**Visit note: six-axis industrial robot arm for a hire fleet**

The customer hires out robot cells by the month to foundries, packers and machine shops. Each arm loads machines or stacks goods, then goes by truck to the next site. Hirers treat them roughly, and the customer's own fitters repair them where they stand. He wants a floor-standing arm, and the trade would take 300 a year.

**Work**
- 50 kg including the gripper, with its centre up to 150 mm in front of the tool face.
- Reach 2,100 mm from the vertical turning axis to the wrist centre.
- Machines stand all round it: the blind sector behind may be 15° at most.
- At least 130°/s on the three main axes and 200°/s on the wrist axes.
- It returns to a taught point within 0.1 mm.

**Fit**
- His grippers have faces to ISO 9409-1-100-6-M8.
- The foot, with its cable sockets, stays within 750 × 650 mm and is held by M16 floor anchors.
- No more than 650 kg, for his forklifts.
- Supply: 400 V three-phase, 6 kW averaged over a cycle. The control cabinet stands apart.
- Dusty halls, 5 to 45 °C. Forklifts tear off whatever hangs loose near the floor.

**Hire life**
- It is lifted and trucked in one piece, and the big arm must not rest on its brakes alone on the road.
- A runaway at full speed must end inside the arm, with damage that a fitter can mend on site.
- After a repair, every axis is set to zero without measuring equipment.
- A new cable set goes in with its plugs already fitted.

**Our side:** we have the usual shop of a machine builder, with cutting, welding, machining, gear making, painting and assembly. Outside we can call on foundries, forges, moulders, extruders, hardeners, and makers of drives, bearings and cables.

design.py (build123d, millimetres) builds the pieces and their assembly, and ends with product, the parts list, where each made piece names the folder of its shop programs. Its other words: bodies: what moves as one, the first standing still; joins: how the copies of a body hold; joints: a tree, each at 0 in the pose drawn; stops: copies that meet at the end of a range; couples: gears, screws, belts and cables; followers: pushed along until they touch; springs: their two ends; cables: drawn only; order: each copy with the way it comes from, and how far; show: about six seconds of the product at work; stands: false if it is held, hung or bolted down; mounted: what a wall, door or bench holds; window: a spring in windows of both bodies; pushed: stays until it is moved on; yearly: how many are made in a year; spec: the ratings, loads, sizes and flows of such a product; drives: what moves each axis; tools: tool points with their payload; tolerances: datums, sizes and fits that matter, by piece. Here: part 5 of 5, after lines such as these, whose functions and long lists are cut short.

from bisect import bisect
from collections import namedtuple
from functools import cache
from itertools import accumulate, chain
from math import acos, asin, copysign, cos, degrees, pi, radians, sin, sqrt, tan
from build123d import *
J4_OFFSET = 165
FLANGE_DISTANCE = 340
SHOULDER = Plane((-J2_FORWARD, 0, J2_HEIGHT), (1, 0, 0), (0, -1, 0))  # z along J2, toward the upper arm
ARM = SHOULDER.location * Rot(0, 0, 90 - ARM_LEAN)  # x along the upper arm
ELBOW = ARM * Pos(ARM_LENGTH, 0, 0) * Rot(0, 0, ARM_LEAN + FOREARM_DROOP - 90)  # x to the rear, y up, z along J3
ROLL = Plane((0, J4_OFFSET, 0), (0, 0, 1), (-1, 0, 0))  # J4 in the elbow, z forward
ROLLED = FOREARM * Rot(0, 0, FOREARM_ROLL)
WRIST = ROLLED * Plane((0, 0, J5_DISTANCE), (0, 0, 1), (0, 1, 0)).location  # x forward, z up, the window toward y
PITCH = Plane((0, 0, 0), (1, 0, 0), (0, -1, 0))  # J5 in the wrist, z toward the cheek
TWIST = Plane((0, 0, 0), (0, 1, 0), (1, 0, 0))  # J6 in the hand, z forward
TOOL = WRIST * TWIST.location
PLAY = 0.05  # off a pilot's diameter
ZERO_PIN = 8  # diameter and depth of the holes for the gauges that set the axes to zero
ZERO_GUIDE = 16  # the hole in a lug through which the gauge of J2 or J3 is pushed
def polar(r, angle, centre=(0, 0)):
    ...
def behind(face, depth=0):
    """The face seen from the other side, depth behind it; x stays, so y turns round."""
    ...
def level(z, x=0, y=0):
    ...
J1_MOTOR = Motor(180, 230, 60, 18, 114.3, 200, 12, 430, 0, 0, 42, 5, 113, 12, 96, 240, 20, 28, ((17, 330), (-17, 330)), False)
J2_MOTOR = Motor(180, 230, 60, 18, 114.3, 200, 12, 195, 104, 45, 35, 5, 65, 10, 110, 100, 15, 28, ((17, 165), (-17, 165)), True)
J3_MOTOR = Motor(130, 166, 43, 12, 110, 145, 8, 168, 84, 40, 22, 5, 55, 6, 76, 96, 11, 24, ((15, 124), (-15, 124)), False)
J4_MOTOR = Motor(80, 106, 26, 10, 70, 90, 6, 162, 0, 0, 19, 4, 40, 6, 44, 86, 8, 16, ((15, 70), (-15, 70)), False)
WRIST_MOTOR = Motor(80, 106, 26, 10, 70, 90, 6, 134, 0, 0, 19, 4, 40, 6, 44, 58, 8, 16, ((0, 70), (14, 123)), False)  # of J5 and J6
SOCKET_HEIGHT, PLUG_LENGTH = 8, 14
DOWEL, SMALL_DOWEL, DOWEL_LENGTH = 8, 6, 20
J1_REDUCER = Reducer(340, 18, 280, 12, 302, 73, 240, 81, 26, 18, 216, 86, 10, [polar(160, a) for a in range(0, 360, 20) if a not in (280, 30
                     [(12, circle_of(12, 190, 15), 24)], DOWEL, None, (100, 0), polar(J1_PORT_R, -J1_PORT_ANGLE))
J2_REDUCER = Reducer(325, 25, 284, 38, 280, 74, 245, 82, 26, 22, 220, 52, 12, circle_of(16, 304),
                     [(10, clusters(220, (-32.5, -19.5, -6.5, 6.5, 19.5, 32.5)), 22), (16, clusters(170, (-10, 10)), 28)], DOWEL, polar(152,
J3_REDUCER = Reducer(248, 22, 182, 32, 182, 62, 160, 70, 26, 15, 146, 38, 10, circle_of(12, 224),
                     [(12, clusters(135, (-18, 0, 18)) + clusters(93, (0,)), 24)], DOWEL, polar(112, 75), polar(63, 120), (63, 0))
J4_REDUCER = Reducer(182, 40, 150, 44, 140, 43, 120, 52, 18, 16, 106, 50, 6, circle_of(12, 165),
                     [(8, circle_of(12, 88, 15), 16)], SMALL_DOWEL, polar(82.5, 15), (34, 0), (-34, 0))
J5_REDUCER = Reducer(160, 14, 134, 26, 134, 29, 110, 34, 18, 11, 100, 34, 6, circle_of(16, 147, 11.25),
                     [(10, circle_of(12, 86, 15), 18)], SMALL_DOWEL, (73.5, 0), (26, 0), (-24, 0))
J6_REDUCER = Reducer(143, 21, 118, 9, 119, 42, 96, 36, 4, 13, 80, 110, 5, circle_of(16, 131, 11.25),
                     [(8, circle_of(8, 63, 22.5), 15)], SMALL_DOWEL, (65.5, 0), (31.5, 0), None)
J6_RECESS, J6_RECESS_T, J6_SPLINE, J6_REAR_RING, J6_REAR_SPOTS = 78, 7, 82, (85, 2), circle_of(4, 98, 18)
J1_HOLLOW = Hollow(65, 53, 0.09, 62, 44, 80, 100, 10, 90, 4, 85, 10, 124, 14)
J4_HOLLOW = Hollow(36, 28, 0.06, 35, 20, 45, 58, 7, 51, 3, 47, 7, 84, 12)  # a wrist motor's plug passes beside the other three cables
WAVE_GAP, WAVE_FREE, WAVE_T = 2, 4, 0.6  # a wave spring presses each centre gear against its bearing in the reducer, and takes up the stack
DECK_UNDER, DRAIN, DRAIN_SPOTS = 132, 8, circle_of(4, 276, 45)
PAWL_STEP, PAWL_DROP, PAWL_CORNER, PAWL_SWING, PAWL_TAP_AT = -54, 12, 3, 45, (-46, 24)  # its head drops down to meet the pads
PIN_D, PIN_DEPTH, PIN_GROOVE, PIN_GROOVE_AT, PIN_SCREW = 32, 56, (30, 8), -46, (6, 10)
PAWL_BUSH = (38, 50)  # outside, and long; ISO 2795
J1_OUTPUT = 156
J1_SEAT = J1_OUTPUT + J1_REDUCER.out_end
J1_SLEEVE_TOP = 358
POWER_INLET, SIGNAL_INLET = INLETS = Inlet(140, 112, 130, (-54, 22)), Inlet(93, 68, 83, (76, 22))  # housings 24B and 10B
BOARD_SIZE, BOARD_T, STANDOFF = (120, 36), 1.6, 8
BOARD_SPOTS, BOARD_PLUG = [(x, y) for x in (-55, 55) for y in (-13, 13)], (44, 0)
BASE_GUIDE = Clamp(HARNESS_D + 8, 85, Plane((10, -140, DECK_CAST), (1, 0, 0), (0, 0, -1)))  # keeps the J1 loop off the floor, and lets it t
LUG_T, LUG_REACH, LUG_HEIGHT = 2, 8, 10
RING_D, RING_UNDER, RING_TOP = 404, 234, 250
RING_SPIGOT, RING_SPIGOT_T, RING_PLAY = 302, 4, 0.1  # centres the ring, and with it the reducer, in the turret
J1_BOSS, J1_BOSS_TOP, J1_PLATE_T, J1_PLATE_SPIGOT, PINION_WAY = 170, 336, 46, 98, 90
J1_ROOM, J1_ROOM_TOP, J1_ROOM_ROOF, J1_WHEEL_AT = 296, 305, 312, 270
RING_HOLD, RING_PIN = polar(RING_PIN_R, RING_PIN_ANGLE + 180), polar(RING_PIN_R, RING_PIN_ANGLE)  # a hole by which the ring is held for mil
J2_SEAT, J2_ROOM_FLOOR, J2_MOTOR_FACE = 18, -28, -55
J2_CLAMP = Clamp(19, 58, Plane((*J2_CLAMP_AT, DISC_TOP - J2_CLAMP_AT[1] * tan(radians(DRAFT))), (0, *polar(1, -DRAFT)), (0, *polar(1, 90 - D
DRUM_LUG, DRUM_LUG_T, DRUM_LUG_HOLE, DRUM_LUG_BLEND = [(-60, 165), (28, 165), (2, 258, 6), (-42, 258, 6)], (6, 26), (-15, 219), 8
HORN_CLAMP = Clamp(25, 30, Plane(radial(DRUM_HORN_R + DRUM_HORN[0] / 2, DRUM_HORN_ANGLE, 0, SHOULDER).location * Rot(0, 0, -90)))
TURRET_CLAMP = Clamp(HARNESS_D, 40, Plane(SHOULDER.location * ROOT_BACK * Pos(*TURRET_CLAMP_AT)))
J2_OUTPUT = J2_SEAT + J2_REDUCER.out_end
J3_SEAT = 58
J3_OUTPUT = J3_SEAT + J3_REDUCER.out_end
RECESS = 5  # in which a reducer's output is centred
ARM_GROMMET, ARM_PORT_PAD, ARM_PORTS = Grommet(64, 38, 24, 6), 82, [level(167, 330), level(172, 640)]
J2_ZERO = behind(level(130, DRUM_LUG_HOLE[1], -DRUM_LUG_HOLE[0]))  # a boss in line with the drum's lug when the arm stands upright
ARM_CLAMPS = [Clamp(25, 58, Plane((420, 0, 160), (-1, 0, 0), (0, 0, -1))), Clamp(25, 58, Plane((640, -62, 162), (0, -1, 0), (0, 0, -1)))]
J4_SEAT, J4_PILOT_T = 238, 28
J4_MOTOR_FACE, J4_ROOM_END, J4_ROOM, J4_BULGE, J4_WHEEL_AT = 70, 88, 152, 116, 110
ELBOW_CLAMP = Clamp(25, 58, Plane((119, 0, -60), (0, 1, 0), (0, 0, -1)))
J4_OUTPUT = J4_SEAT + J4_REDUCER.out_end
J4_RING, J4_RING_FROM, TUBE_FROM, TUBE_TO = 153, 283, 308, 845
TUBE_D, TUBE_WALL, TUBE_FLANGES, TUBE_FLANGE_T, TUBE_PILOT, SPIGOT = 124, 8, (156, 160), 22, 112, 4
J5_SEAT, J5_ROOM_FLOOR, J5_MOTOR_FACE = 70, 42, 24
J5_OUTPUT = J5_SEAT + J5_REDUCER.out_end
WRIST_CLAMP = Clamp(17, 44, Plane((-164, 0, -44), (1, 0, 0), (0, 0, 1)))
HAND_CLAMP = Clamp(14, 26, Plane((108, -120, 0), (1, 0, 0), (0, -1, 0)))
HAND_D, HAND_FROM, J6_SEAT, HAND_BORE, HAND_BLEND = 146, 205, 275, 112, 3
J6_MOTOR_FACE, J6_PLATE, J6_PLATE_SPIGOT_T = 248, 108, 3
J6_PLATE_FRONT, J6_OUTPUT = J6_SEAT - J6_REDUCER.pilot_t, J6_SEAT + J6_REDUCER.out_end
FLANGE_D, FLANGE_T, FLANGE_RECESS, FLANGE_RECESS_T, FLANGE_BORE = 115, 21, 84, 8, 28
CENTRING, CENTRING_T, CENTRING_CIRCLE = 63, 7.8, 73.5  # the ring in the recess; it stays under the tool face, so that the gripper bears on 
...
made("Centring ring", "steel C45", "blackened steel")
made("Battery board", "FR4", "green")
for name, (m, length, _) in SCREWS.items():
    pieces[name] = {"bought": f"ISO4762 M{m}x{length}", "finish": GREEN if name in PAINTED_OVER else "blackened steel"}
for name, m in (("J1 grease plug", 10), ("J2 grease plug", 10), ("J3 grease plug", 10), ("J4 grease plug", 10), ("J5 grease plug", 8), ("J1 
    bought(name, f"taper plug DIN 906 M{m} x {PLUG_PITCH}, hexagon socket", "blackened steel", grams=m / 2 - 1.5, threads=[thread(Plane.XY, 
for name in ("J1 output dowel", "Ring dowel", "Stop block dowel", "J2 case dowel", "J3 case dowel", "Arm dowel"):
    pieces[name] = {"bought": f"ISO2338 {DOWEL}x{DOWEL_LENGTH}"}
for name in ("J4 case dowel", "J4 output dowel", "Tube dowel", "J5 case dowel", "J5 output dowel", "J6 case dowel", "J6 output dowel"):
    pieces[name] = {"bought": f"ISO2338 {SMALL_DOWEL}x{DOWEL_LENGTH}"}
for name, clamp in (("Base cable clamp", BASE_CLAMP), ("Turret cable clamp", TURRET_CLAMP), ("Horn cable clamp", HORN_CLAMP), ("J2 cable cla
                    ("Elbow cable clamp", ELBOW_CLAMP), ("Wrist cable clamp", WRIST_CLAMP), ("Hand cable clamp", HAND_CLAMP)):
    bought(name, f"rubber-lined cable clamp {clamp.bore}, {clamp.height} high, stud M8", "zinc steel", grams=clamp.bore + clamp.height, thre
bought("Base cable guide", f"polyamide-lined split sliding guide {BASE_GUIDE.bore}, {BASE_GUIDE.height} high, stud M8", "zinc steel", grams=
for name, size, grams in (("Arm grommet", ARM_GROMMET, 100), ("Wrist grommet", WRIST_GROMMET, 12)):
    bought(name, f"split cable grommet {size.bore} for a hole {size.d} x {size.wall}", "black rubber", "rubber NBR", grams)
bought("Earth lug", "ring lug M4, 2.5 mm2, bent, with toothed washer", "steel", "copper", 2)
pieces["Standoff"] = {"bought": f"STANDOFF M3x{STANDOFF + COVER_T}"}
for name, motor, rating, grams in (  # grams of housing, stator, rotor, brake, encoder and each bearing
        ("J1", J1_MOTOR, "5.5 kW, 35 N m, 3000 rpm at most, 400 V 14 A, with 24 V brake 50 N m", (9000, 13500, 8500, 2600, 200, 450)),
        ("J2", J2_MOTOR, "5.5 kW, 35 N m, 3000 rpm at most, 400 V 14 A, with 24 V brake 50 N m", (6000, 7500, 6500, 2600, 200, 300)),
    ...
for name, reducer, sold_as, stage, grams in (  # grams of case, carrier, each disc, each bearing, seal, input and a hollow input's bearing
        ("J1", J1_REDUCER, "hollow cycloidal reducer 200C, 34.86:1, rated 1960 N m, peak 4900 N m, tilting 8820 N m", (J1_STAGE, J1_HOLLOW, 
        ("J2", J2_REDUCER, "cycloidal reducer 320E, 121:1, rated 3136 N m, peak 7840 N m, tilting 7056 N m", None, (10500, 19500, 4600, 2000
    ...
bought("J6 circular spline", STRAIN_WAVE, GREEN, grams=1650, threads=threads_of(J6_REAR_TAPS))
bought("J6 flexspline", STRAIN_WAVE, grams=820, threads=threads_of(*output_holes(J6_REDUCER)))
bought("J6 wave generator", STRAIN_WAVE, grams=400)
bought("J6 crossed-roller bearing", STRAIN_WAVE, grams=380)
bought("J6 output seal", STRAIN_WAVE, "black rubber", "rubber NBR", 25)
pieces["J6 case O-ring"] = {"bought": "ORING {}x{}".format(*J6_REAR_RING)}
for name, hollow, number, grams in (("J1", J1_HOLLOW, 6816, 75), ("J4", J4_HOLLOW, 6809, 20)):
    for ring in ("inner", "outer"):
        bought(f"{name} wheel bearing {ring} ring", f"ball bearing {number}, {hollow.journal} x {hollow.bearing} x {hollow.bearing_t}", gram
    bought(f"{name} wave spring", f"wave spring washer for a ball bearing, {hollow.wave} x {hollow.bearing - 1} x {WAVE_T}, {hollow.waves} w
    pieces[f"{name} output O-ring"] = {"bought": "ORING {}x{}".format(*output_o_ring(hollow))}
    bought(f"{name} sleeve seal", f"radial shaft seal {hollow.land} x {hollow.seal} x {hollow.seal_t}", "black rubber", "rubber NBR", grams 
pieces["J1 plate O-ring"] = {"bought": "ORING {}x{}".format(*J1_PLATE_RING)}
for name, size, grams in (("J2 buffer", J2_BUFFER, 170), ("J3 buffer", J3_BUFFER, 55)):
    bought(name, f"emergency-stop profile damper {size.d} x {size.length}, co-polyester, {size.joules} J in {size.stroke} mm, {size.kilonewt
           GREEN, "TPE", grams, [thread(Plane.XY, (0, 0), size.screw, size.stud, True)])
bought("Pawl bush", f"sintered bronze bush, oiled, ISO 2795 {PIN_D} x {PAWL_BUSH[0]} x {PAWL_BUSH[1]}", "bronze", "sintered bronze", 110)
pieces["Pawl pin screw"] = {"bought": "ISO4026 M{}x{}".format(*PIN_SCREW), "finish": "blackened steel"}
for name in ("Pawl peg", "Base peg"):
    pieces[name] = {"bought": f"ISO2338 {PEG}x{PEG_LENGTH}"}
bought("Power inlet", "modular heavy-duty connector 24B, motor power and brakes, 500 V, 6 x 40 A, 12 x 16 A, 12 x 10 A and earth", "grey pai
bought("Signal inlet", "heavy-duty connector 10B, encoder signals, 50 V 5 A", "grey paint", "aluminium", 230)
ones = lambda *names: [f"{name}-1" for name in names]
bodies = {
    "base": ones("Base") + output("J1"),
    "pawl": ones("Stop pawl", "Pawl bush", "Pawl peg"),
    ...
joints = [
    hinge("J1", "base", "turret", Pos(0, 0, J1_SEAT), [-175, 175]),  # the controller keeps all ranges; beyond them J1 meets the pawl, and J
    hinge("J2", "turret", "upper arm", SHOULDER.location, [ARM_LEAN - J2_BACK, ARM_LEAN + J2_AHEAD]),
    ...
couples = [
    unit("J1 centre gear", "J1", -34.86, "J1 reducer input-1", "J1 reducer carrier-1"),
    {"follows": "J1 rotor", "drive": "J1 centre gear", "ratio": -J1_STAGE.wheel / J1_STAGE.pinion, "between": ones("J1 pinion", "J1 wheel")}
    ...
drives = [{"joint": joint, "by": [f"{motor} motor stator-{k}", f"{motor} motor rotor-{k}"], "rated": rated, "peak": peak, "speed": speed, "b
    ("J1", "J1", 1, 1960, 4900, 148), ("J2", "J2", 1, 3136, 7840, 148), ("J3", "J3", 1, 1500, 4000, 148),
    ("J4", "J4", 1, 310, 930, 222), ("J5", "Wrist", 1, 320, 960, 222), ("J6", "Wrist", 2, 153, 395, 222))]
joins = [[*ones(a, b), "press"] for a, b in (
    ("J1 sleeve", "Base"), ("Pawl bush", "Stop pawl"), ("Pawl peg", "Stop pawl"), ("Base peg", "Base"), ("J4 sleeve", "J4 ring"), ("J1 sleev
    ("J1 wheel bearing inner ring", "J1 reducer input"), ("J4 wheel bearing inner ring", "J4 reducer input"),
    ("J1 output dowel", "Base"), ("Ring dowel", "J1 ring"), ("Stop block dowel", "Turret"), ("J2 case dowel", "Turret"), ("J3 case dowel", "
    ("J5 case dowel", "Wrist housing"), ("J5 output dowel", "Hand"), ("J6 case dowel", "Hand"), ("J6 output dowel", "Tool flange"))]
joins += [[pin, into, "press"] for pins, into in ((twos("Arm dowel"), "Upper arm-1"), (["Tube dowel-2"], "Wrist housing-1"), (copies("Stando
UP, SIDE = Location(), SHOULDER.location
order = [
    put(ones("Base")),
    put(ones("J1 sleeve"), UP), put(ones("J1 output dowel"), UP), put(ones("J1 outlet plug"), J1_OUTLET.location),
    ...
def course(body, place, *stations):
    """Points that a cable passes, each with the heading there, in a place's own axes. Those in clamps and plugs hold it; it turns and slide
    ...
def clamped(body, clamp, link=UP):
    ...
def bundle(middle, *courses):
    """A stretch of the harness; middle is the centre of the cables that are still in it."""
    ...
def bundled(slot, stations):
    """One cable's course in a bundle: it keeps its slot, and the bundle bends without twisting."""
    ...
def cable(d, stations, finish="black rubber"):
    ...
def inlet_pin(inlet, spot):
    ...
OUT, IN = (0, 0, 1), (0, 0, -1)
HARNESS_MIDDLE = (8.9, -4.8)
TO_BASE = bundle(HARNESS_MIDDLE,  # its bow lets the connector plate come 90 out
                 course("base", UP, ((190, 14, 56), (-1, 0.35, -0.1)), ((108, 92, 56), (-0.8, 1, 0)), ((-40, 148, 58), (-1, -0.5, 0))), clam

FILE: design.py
TO_TURRET = TO_BASE + bundle(HARNESS_MIDDLE,  # the J1 loop: free to twist for over 1,000, from the base's clamp round the base and up the sleeve to the turret's clamp
                             course("base", BASE_GUIDE.face.location, ((0, 0, BASE_GUIDE.height), (1, 0, 0))),
                             course("base", UP, ((136, -76, 45), (0.3, 1, 0)), ((106, 12, 45), (-1, 0.65, 0)), ((28, 22, 70), (-1, -0.45, 0.8)), ((0, 0, DECK_UNDER + 8), OUT)),
                             course("turret", UP, ((0, 0, J1_SLEEVE_TOP - 2), OUT), ((72, -9, 585), (0.25, -0.1, 1))), clamped("turret", TURRET_CLAMP))
TO_ARM = TO_TURRET + bundle((2.8, -4.9), clamped("turret", HORN_CLAMP),  # the loop over J2 is 1,000 long, and spans 835 with the arm level
                            course("turret", SHOULDER.location, ((148, 268, 42), (0.6, 1, 0.8))),
                            course("upper arm", ARM, ((490, -165, -65), (1, -0.6, -0.7)), ((700, -75, 25), (-0.1, 1, 0.7)), ((575, 0, 98), (-1, -0.1, 0.3))), clamped("upper arm", ARM_CLAMPS[0], ARM))
TO_ELBOW = TO_ARM + bundle((2.8, -4.9), course("upper arm", ARM * ARM_PORTS[0].location, ((0, 0, 0), OUT), ((60, 0, 61), (1, 0, 0))),
                           course("upper arm", ARM * ARM_PORTS[1].location, ((-58, 0, 58), (1, 0, 0)), ((0, 0, 0), IN)), clamped("upper arm", ARM_CLAMPS[1], ARM),
                           course("upper arm", ARM, ((680, -170, 10), (0.4, -0.4, -0.9))), course("elbow", ELBOW, ((135, -130, -105), (0, 1, -0.3))), clamped("elbow", ELBOW_CLAMP, ELBOW))
TO_WRIST = TO_ELBOW + bundle((-0.1, -8.7), course("elbow", ELBOW, ((50, 142, -36), (-1, 0.5, 0.6)), ((6 - J4_MOTOR_FACE, J4_OFFSET, 0), (-1, 0, 0))),
                             course("forearm", ROLLED, ((0, 0, TUBE_FROM + SPIGOT), OUT)), clamped("forearm", WRIST_CLAMP, WRIST))
TO_HAND = TO_WRIST + bundle((-2.9, -6.7), course("forearm", WRIST, ((WRIST_PORT_AT, -50, 0), (0, -1, 0)), ((WRIST_PORT_AT, -100, 0), (0, -1, 0))), clamped("hand", HAND_CLAMP, WRIST))
J2_PAIR = lambda across: course("turret", J2_CLAMP.face.location, ((0, across, J2_CLAMP.height), (1, 0, 0)))

RUNS = [  # body, motor and its place, the bundle's way, and for the power and the encoder cable: diameter, slot, and the way on to the plug
    ("turret", J1_MOTOR, M1, TO_TURRET, [(12, (19.7, -9.5), course("turret", UP, ((61, 12, 699), (-0.3, 1, 0.75)))), (6, (4.1, -18.8), [])]),
    ("turret", J2_MOTOR, M2, TO_TURRET, [
        (12, (18.2, 2.4), course("turret", UP, ((20, 29, 713), (-0.7, 1, 0.2)), ((-13, 85, 678), (-0.2, 0.4, -1)), ((1, 49, 465), (-0.3, 0, -1))) + J2_PAIR(-3) + course("turret", UP, ((-25, 220, 521), OUT))),
        (6, (10.1, 8.2), course("turret", UP, ((11, 16, 702), (-0.6, 1, 0.2)), ((-18, 75, 670), (0.1, 0.4, -1)), ((-16, 55, 471), (-0.7, 0.6, -1))) + J2_PAIR(6) + course("turret", UP, ((-40, 219, 505), (-0.2, 0, 1))))]),
    ("elbow", J3_MOTOR, M3, TO_ELBOW, [(10, (7.3, 0.7), course("elbow", ELBOW, ((97, 82, -125), (-0.9, 0.3, 0)))), (6, (10.8, -8.3), course("elbow", ELBOW, ((98, 58, -124), (-1, 0.3, 0))))]),
    ("elbow", J4_MOTOR, M4, TO_ELBOW, [(7, (-1, 2.9), course("elbow", ELBOW, ((34, 147, -199), (-0.9, 0.5, 0)))), (6, (7, -13), course("elbow", ELBOW, ((36, 174, -192), (-1, 0.7, 0))))]),
    ("forearm", WRIST_MOTOR, M5, TO_WRIST, [
        (7, (0.4, -13.2), course("forearm", WRIST, ((-90, 22, -12), (1, 0.25, -0.3)), ((0, 42, -52), (1, 0.1, 0)), ((62, 46, -50), (1, 0, 0)), ((87, 46, -25), OUT))),
        (6, (4.7, -7.4), course("forearm", WRIST, ((-90, 24, 12), (1, 0.35, 0.3)), ((0, 70, 54), (1, 0.55, 0.1)), ((62, 97, 58), (1, 0.1, 0)), ((84, 99, 36), IN)))]),
    ("hand", WRIST_MOTOR, M6, TO_HAND, [
        (7, (-1.1, -4.2), course("hand", WRIST, ((183, -104, -48), (0, 1, 0)), ((178, 62, -50), (0, 1, 0)), ((178, 87, -25), OUT))),
        (6, (-5.1, -9.5), course("hand", WRIST, ((173, -104, -46), (0, 1, 0)), ((167, 58, -46), (0, 1, 0)), ((146, 96, -16), (-0.6, 0, 0.8))))]),
]

# The cabinet is left out. It holds the six drives, the 24 V supply and the two-channel stop relay; the stop buttons on its door and pendant cut the drives, and the brakes close.
# Rails: 3 x 400 V from the drives, 47 A in all, and 24 V 5 A for the brakes, at the power inlet; 5 V 1 A for the encoders, at the signal inlet; 3.6 V 1 mA from the battery board.
# J1, J2: drives 1 and 2 (14 A, 35 A peak) and brake outputs 1 and 2 (1.3 A), each by a cable 4G2.5 + 2 x 0.75, 12 across.
# J3: drive 3 (8 A, 22 A peak) and brake output 3 (0.9 A), by a cable 4G1.5 + 2 x 0.75, 10 across.
# J4: drive 4 (4.5 A, 14 A peak); J5, J6: drives 5 and 6 (3 A, 9 A peak); with brake outputs 4 to 6 (0.5 A), each by a cable 4G0.75 + 2 x 0.35, 7 across.
# Encoders 1 to 6: their drives' RS-485 inputs, 5 V and the battery, each by a screened cable 3 x 2 x 0.2, 6 across. The battery joins them in the signal inlet.
# Earth: a lead of 2.5 mm2 each from the power inlet to its plate, to the base and to the upper arm; each link with a motor is earthed through that motor's cable.
# Every cable that passes J1 is a torsion cable for robots, with a PUR jacket, rated +-360 degrees a metre. In the J1 loop they lie greased and untied.
# The harness is clamped before and after each of J1 to J5. The corrugated sleeves on its outside loops are not drawn
cables = []
for (column, row), (body, motor, place, trunk, pair) in zip([(x, y) for x in (0, -18, -36) for y in (-7, 7)], RUNS):
    for inlet, first, socket, (d, slot, tail) in zip(INLETS, (0, 18), motor_sockets(motor), pair):
        cables.append(cable(d, course("base", inlet_pin(inlet, (first + column, row)), ((0, 0, 0), IN)) + bundled(slot, trunk) + tail + course(body, place * socket.location, ((0, 0, PLUG_LENGTH), IN))))
cables.append(cable(3, course("base", BOARD, ((*BOARD_PLUG, BOARD_T + 7), OUT)) + course("base", PLATE, ((75, -42, -58), (1, 0, -0.2)), ((128, -10, -55), (0, 1, 0.3)))  # its loop lets the cover come 100 out
                    + course("base", inlet_pin(SIGNAL_INLET, (28, -7)), ((0, 0, 0), OUT))))
for body, earth, bow, pin_at in (("base", EARTHS[0], course("base", PLATE, ((EARTH_AT[0] + 2, -9, -34), (0, 1, 0))), (-50, -9)),
                                 ("base", EARTHS[1], course("base", PLATE, ((-60, -56, -58), (1, -0.4, 0)), ((10, -38, -58), (0, 1, 0)), ((-60, -20, -50), (-1, 0, 0)), ((-116, 0, -50), (0, 1, 0.2))), (-50, 0)),
                                 ("upper arm", EARTHS[2], [(body, at, -heading) for body, at, heading in bundled((12.9, -3.6), TO_ARM)[::-1]], (-50, 9))):
    cables.append(cable(4, course(body, earth, ((LUG_REACH, 0, LUG_HEIGHT), OUT)) + bow + course("base", inlet_pin(POWER_INLET, pin_at), ((0, 0, 0), OUT)), "yellow plastic"))


def spot_on(face, d, z=0):
    return point(face.location, *polar(d / 2, 5), z)


def held_from(face, across, d, z, size, *features):
    """A seat, probed on a circle across it, and the bore or spigot that stands on it are the datums of the piece."""
    return {"general": "ISO 2768-mK", "datums": [spot_on(face, across), spot_on(face, d, z)], "features": [{"at": spot_on(face, d, z), "size": size}, *features]}


def held_close(seat, pilot, *features):
    return held_from(seat, pilot + 6, pilot, -3, "H7", *features)


def recess_held(floor, d, *features):
    return held_from(floor, d - 4, d, 2, "H7", *features)


def spigot_held(shoulder, d, *features):
    return held_from(shoulder, d + 4, d, 1.5, "h7", *features)


def bore_held(face, d, depth=3, position=0.05):
    return {"at": spot_on(face, d, -depth), "size": "H7", "position": position}


def shaft_held(shoulder, d, position=0.05):
    return {"at": spot_on(shoulder, d - PLAY, 1.5), "size": "h7", "position": position}


def face_held(face, across, place=0.05):
    return {"at": spot_on(face, across), "place": place}


def sleeve_held(hollow, seat, length):
    """It is pressed in by 0.02 at least."""
    land = {"at": spot_on(level(length), hollow.land, -10), "size": "h8", "position": 0.1, "ra": 0.4}
    return held_from(behind(level(seat)), hollow.sleeve - 0.5, hollow.sleeve - 1 + hollow.press, 3, "h6", land)


def motor_held(face, motor):
    return [bore_held(face, motor.pilot, position=0.07), face_held(face, motor.pilot + 6)]


product = {
    "name": "Six-axis industrial robot arm, 50 kg payload, 2,100 mm reach",
    "yearly": 300,
    "pieces": pieces,
    "bodies": bodies,
    "joins": joins,
    "joints": joints,
    "couples": couples,
    "followers": [{"joint": "J1 stop", "between": ones("Stop pawl", "J1 ring"), "pushed": True}],
    "stops": [{"joint": "J1 stop", "at": side * PAWL_SWING, "between": ones("Stop pawl", "Base")} for side in (-1, 1)],
    "springs": [{"copy": "Pawl spring-1", "from": ["base", point(SPRING, *SPRING_TIPS[0])], "to": ["pawl", point(SPRING, *SPRING_TIPS[1])], "window": True}],
    "drives": drives,
    "tools": [{"on": "Tool flange-1", "at": point(TOOL, 0, 0, FLANGE_DISTANCE), "payload_kg": 50}],
    "cables": cables,
    "tolerances": {  # the centres of the two spur stages are held to 0.07; with all spigots and pilots they scatter by 0.1, and their backlash lasts to 0.27
        "Base": recess_held(level(J1_OUTPUT), J1_REDUCER.out, bore_held(level(J1_OUTPUT), J1_HOLLOW.sleeve - 1), bore_held(PIVOT, PIN_D, position=0.2)),
        "Stop pawl": held_close(behind(Plane.XY), PAWL_BUSH[0]),
        "Pawl pin": held_from(behind(level(-PIN_DEPTH)), PIN_D / 2, PIN_SHANK, -PIN_DEPTH, "h7"),
        "J1 sleeve": sleeve_held(*J1_SLEEVE),
        "J1 ring": spigot_held(level(RING_TOP), RING_SPIGOT - RING_PLAY, bore_held(behind(level(J1_SEAT)), J1_REDUCER.pilot), face_held(behind(level(J1_SEAT)), J1_REDUCER.pilot + 6),
                               bore_held(level(RING_TOP, *RING_PIN), DOWEL, position=0.1)),
        "Turret": held_close(SHOULDER.offset(J2_SEAT), J2_REDUCER.pilot, *motor_held(J2_MOTOR_SEAT, J2_MOTOR), bore_held(TURRET_UNDER, RING_SPIGOT, position=0.1), face_held(TURRET_UNDER, RING_SPIGOT + 4, 0.1),
                             bore_held(behind(level(J1_ROOM_TOP)), J1_HOLLOW.bearing, position=0.07), face_held(behind(level(J1_ROOM_TOP + J1_HOLLOW.bearing_t + WAVE_GAP)), J1_HOLLOW.bearing - 4, 0.1),
                             bore_held(J1_BOSS_FACE, J1_PLATE_SPIGOT, 6, 0.07), bore_held(Plane(SHOULDER.location * Pos(*DRUM_LUG_HOLE)), ZERO_GUIDE, position=0.07)),
        "J1 motor plate": held_close(level(J1_PLATE_T), J1_MOTOR.pilot, shaft_held(behind(Plane.XY), J1_PLATE_SPIGOT)),
        # The arm's length is measured and given to the controller; its two seats must be parallel.
        "Upper arm": recess_held(behind(level(J2_OUTPUT)), J2_REDUCER.out, bore_held(behind(ARM_HEAD_AT.offset(J3_OUTPUT - RECESS)), J3_REDUCER.out, position=0.3),
                                 face_held(behind(ARM_HEAD_AT.offset(J3_OUTPUT)), J3_REDUCER.out - 4, 0.06), bore_held(J2_ZERO, ZERO_PIN, position=0.1)),
        "Elbow": held_close(level(J3_SEAT), J3_REDUCER.pilot, *motor_held(J3_MOTOR_SEAT, J3_MOTOR), bore_held(ROLL.offset(J4_SEAT), J4_REDUCER.pilot, position=0.1), face_held(ROLL.offset(J4_SEAT), J4_REDUCER.pilot + 6, 0.1),
                            bore_held(ROLL.offset(J4_ROOM_END), J4_HOLLOW.bearing), face_held(ROLL.offset(J4_ROOM_END - J4_HOLLOW.bearing_t - WAVE_GAP), J4_HOLLOW.bearing - 4, 0.1), bore_held(J4_MOTOR_SEAT, J4_MOTOR.pilot)),
        "J4 sleeve": sleeve_held(*J4_SLEEVE),
        "J4 ring": recess_held(behind(level(J4_OUTPUT)), J4_REDUCER.out, bore_held(behind(level(J4_OUTPUT)), J4_HOLLOW.sleeve - 1), shaft_held(level(TUBE_FROM), TUBE_PILOT), face_held(level(TUBE_FROM), TUBE_PILOT + 6)),
        "Forearm tube": held_close(TUBE_ENDS["rear"], TUBE_PILOT, bore_held(TUBE_ENDS["front"], TUBE_PILOT, position=0.1), face_held(TUBE_ENDS["front"], TUBE_PILOT + 6, 0.1)),
        "Wrist housing": held_close(PITCH.offset(J5_SEAT), J5_REDUCER.pilot, *motor_held(J5_MOTOR_SEAT, WRIST_MOTOR), shaft_held(NECK_FACE, TUBE_PILOT, 0.1)),
        "Hand": recess_held(behind(PITCH.offset(J5_OUTPUT)), J5_REDUCER.out, bore_held(TWIST.offset(J6_SEAT), J6_REDUCER.pilot, position=0.1), face_held(TWIST.offset(J6_SEAT), J6_REDUCER.pilot + 4, 0.1)),
        "J6 motor plate": spigot_held(level(J6_PLATE_FRONT), J6_SPLINE - PLAY, *motor_held(behind(level(J6_MOTOR_FACE)), WRIST_MOTOR)),
        "Tool flange": held_close(level(FLANGE_DISTANCE), FLANGE_RECESS, shaft_held(behind(level(FLANGE_BACK)), J6_RECESS)),
        "Centring ring": held_from(behind(level(FLANGE_FLOOR)), CENTRING_CIRCLE, CENTRING_OUTSIDE, -3, "h7", bore_held(behind(level(FLANGE_FLOOR)), CENTRING))},
    "order": order,
    "show": [
        {"move": {"J2": 58, "J3": -45, "J5": -75}, "seconds": 1.3},
        {"move": {"J2": 25, "J3": -25, "J5": -85, "J6": 90}, "seconds": 0.8},
        {"move": {"J1": 100, "J4": 60, "J6": 270}, "seconds": 1.3},
        {"move": {"J2": 62, "J3": -50, "J4": 0, "J5": -75, "J6": 360}, "seconds": 1.0},
        {"move": {"J1": -80, "J2": 10, "J3": -50, "J4": -120, "J5": 60, "J6": 0}, "seconds": 1.8},
        {"move": {"J1": 0, "J2": 0, "J3": 0, "J4": 0, "J5": 0}, "seconds": 1.2}],
    "stands": False,
    "mounted": ["Base-1"],
    "spec": {"grams": 528000, "watts": 6000, "ambient": 45, "celsius": [5, 45], "mates": [["Tool flange-1", "PCD 100"]]},
}
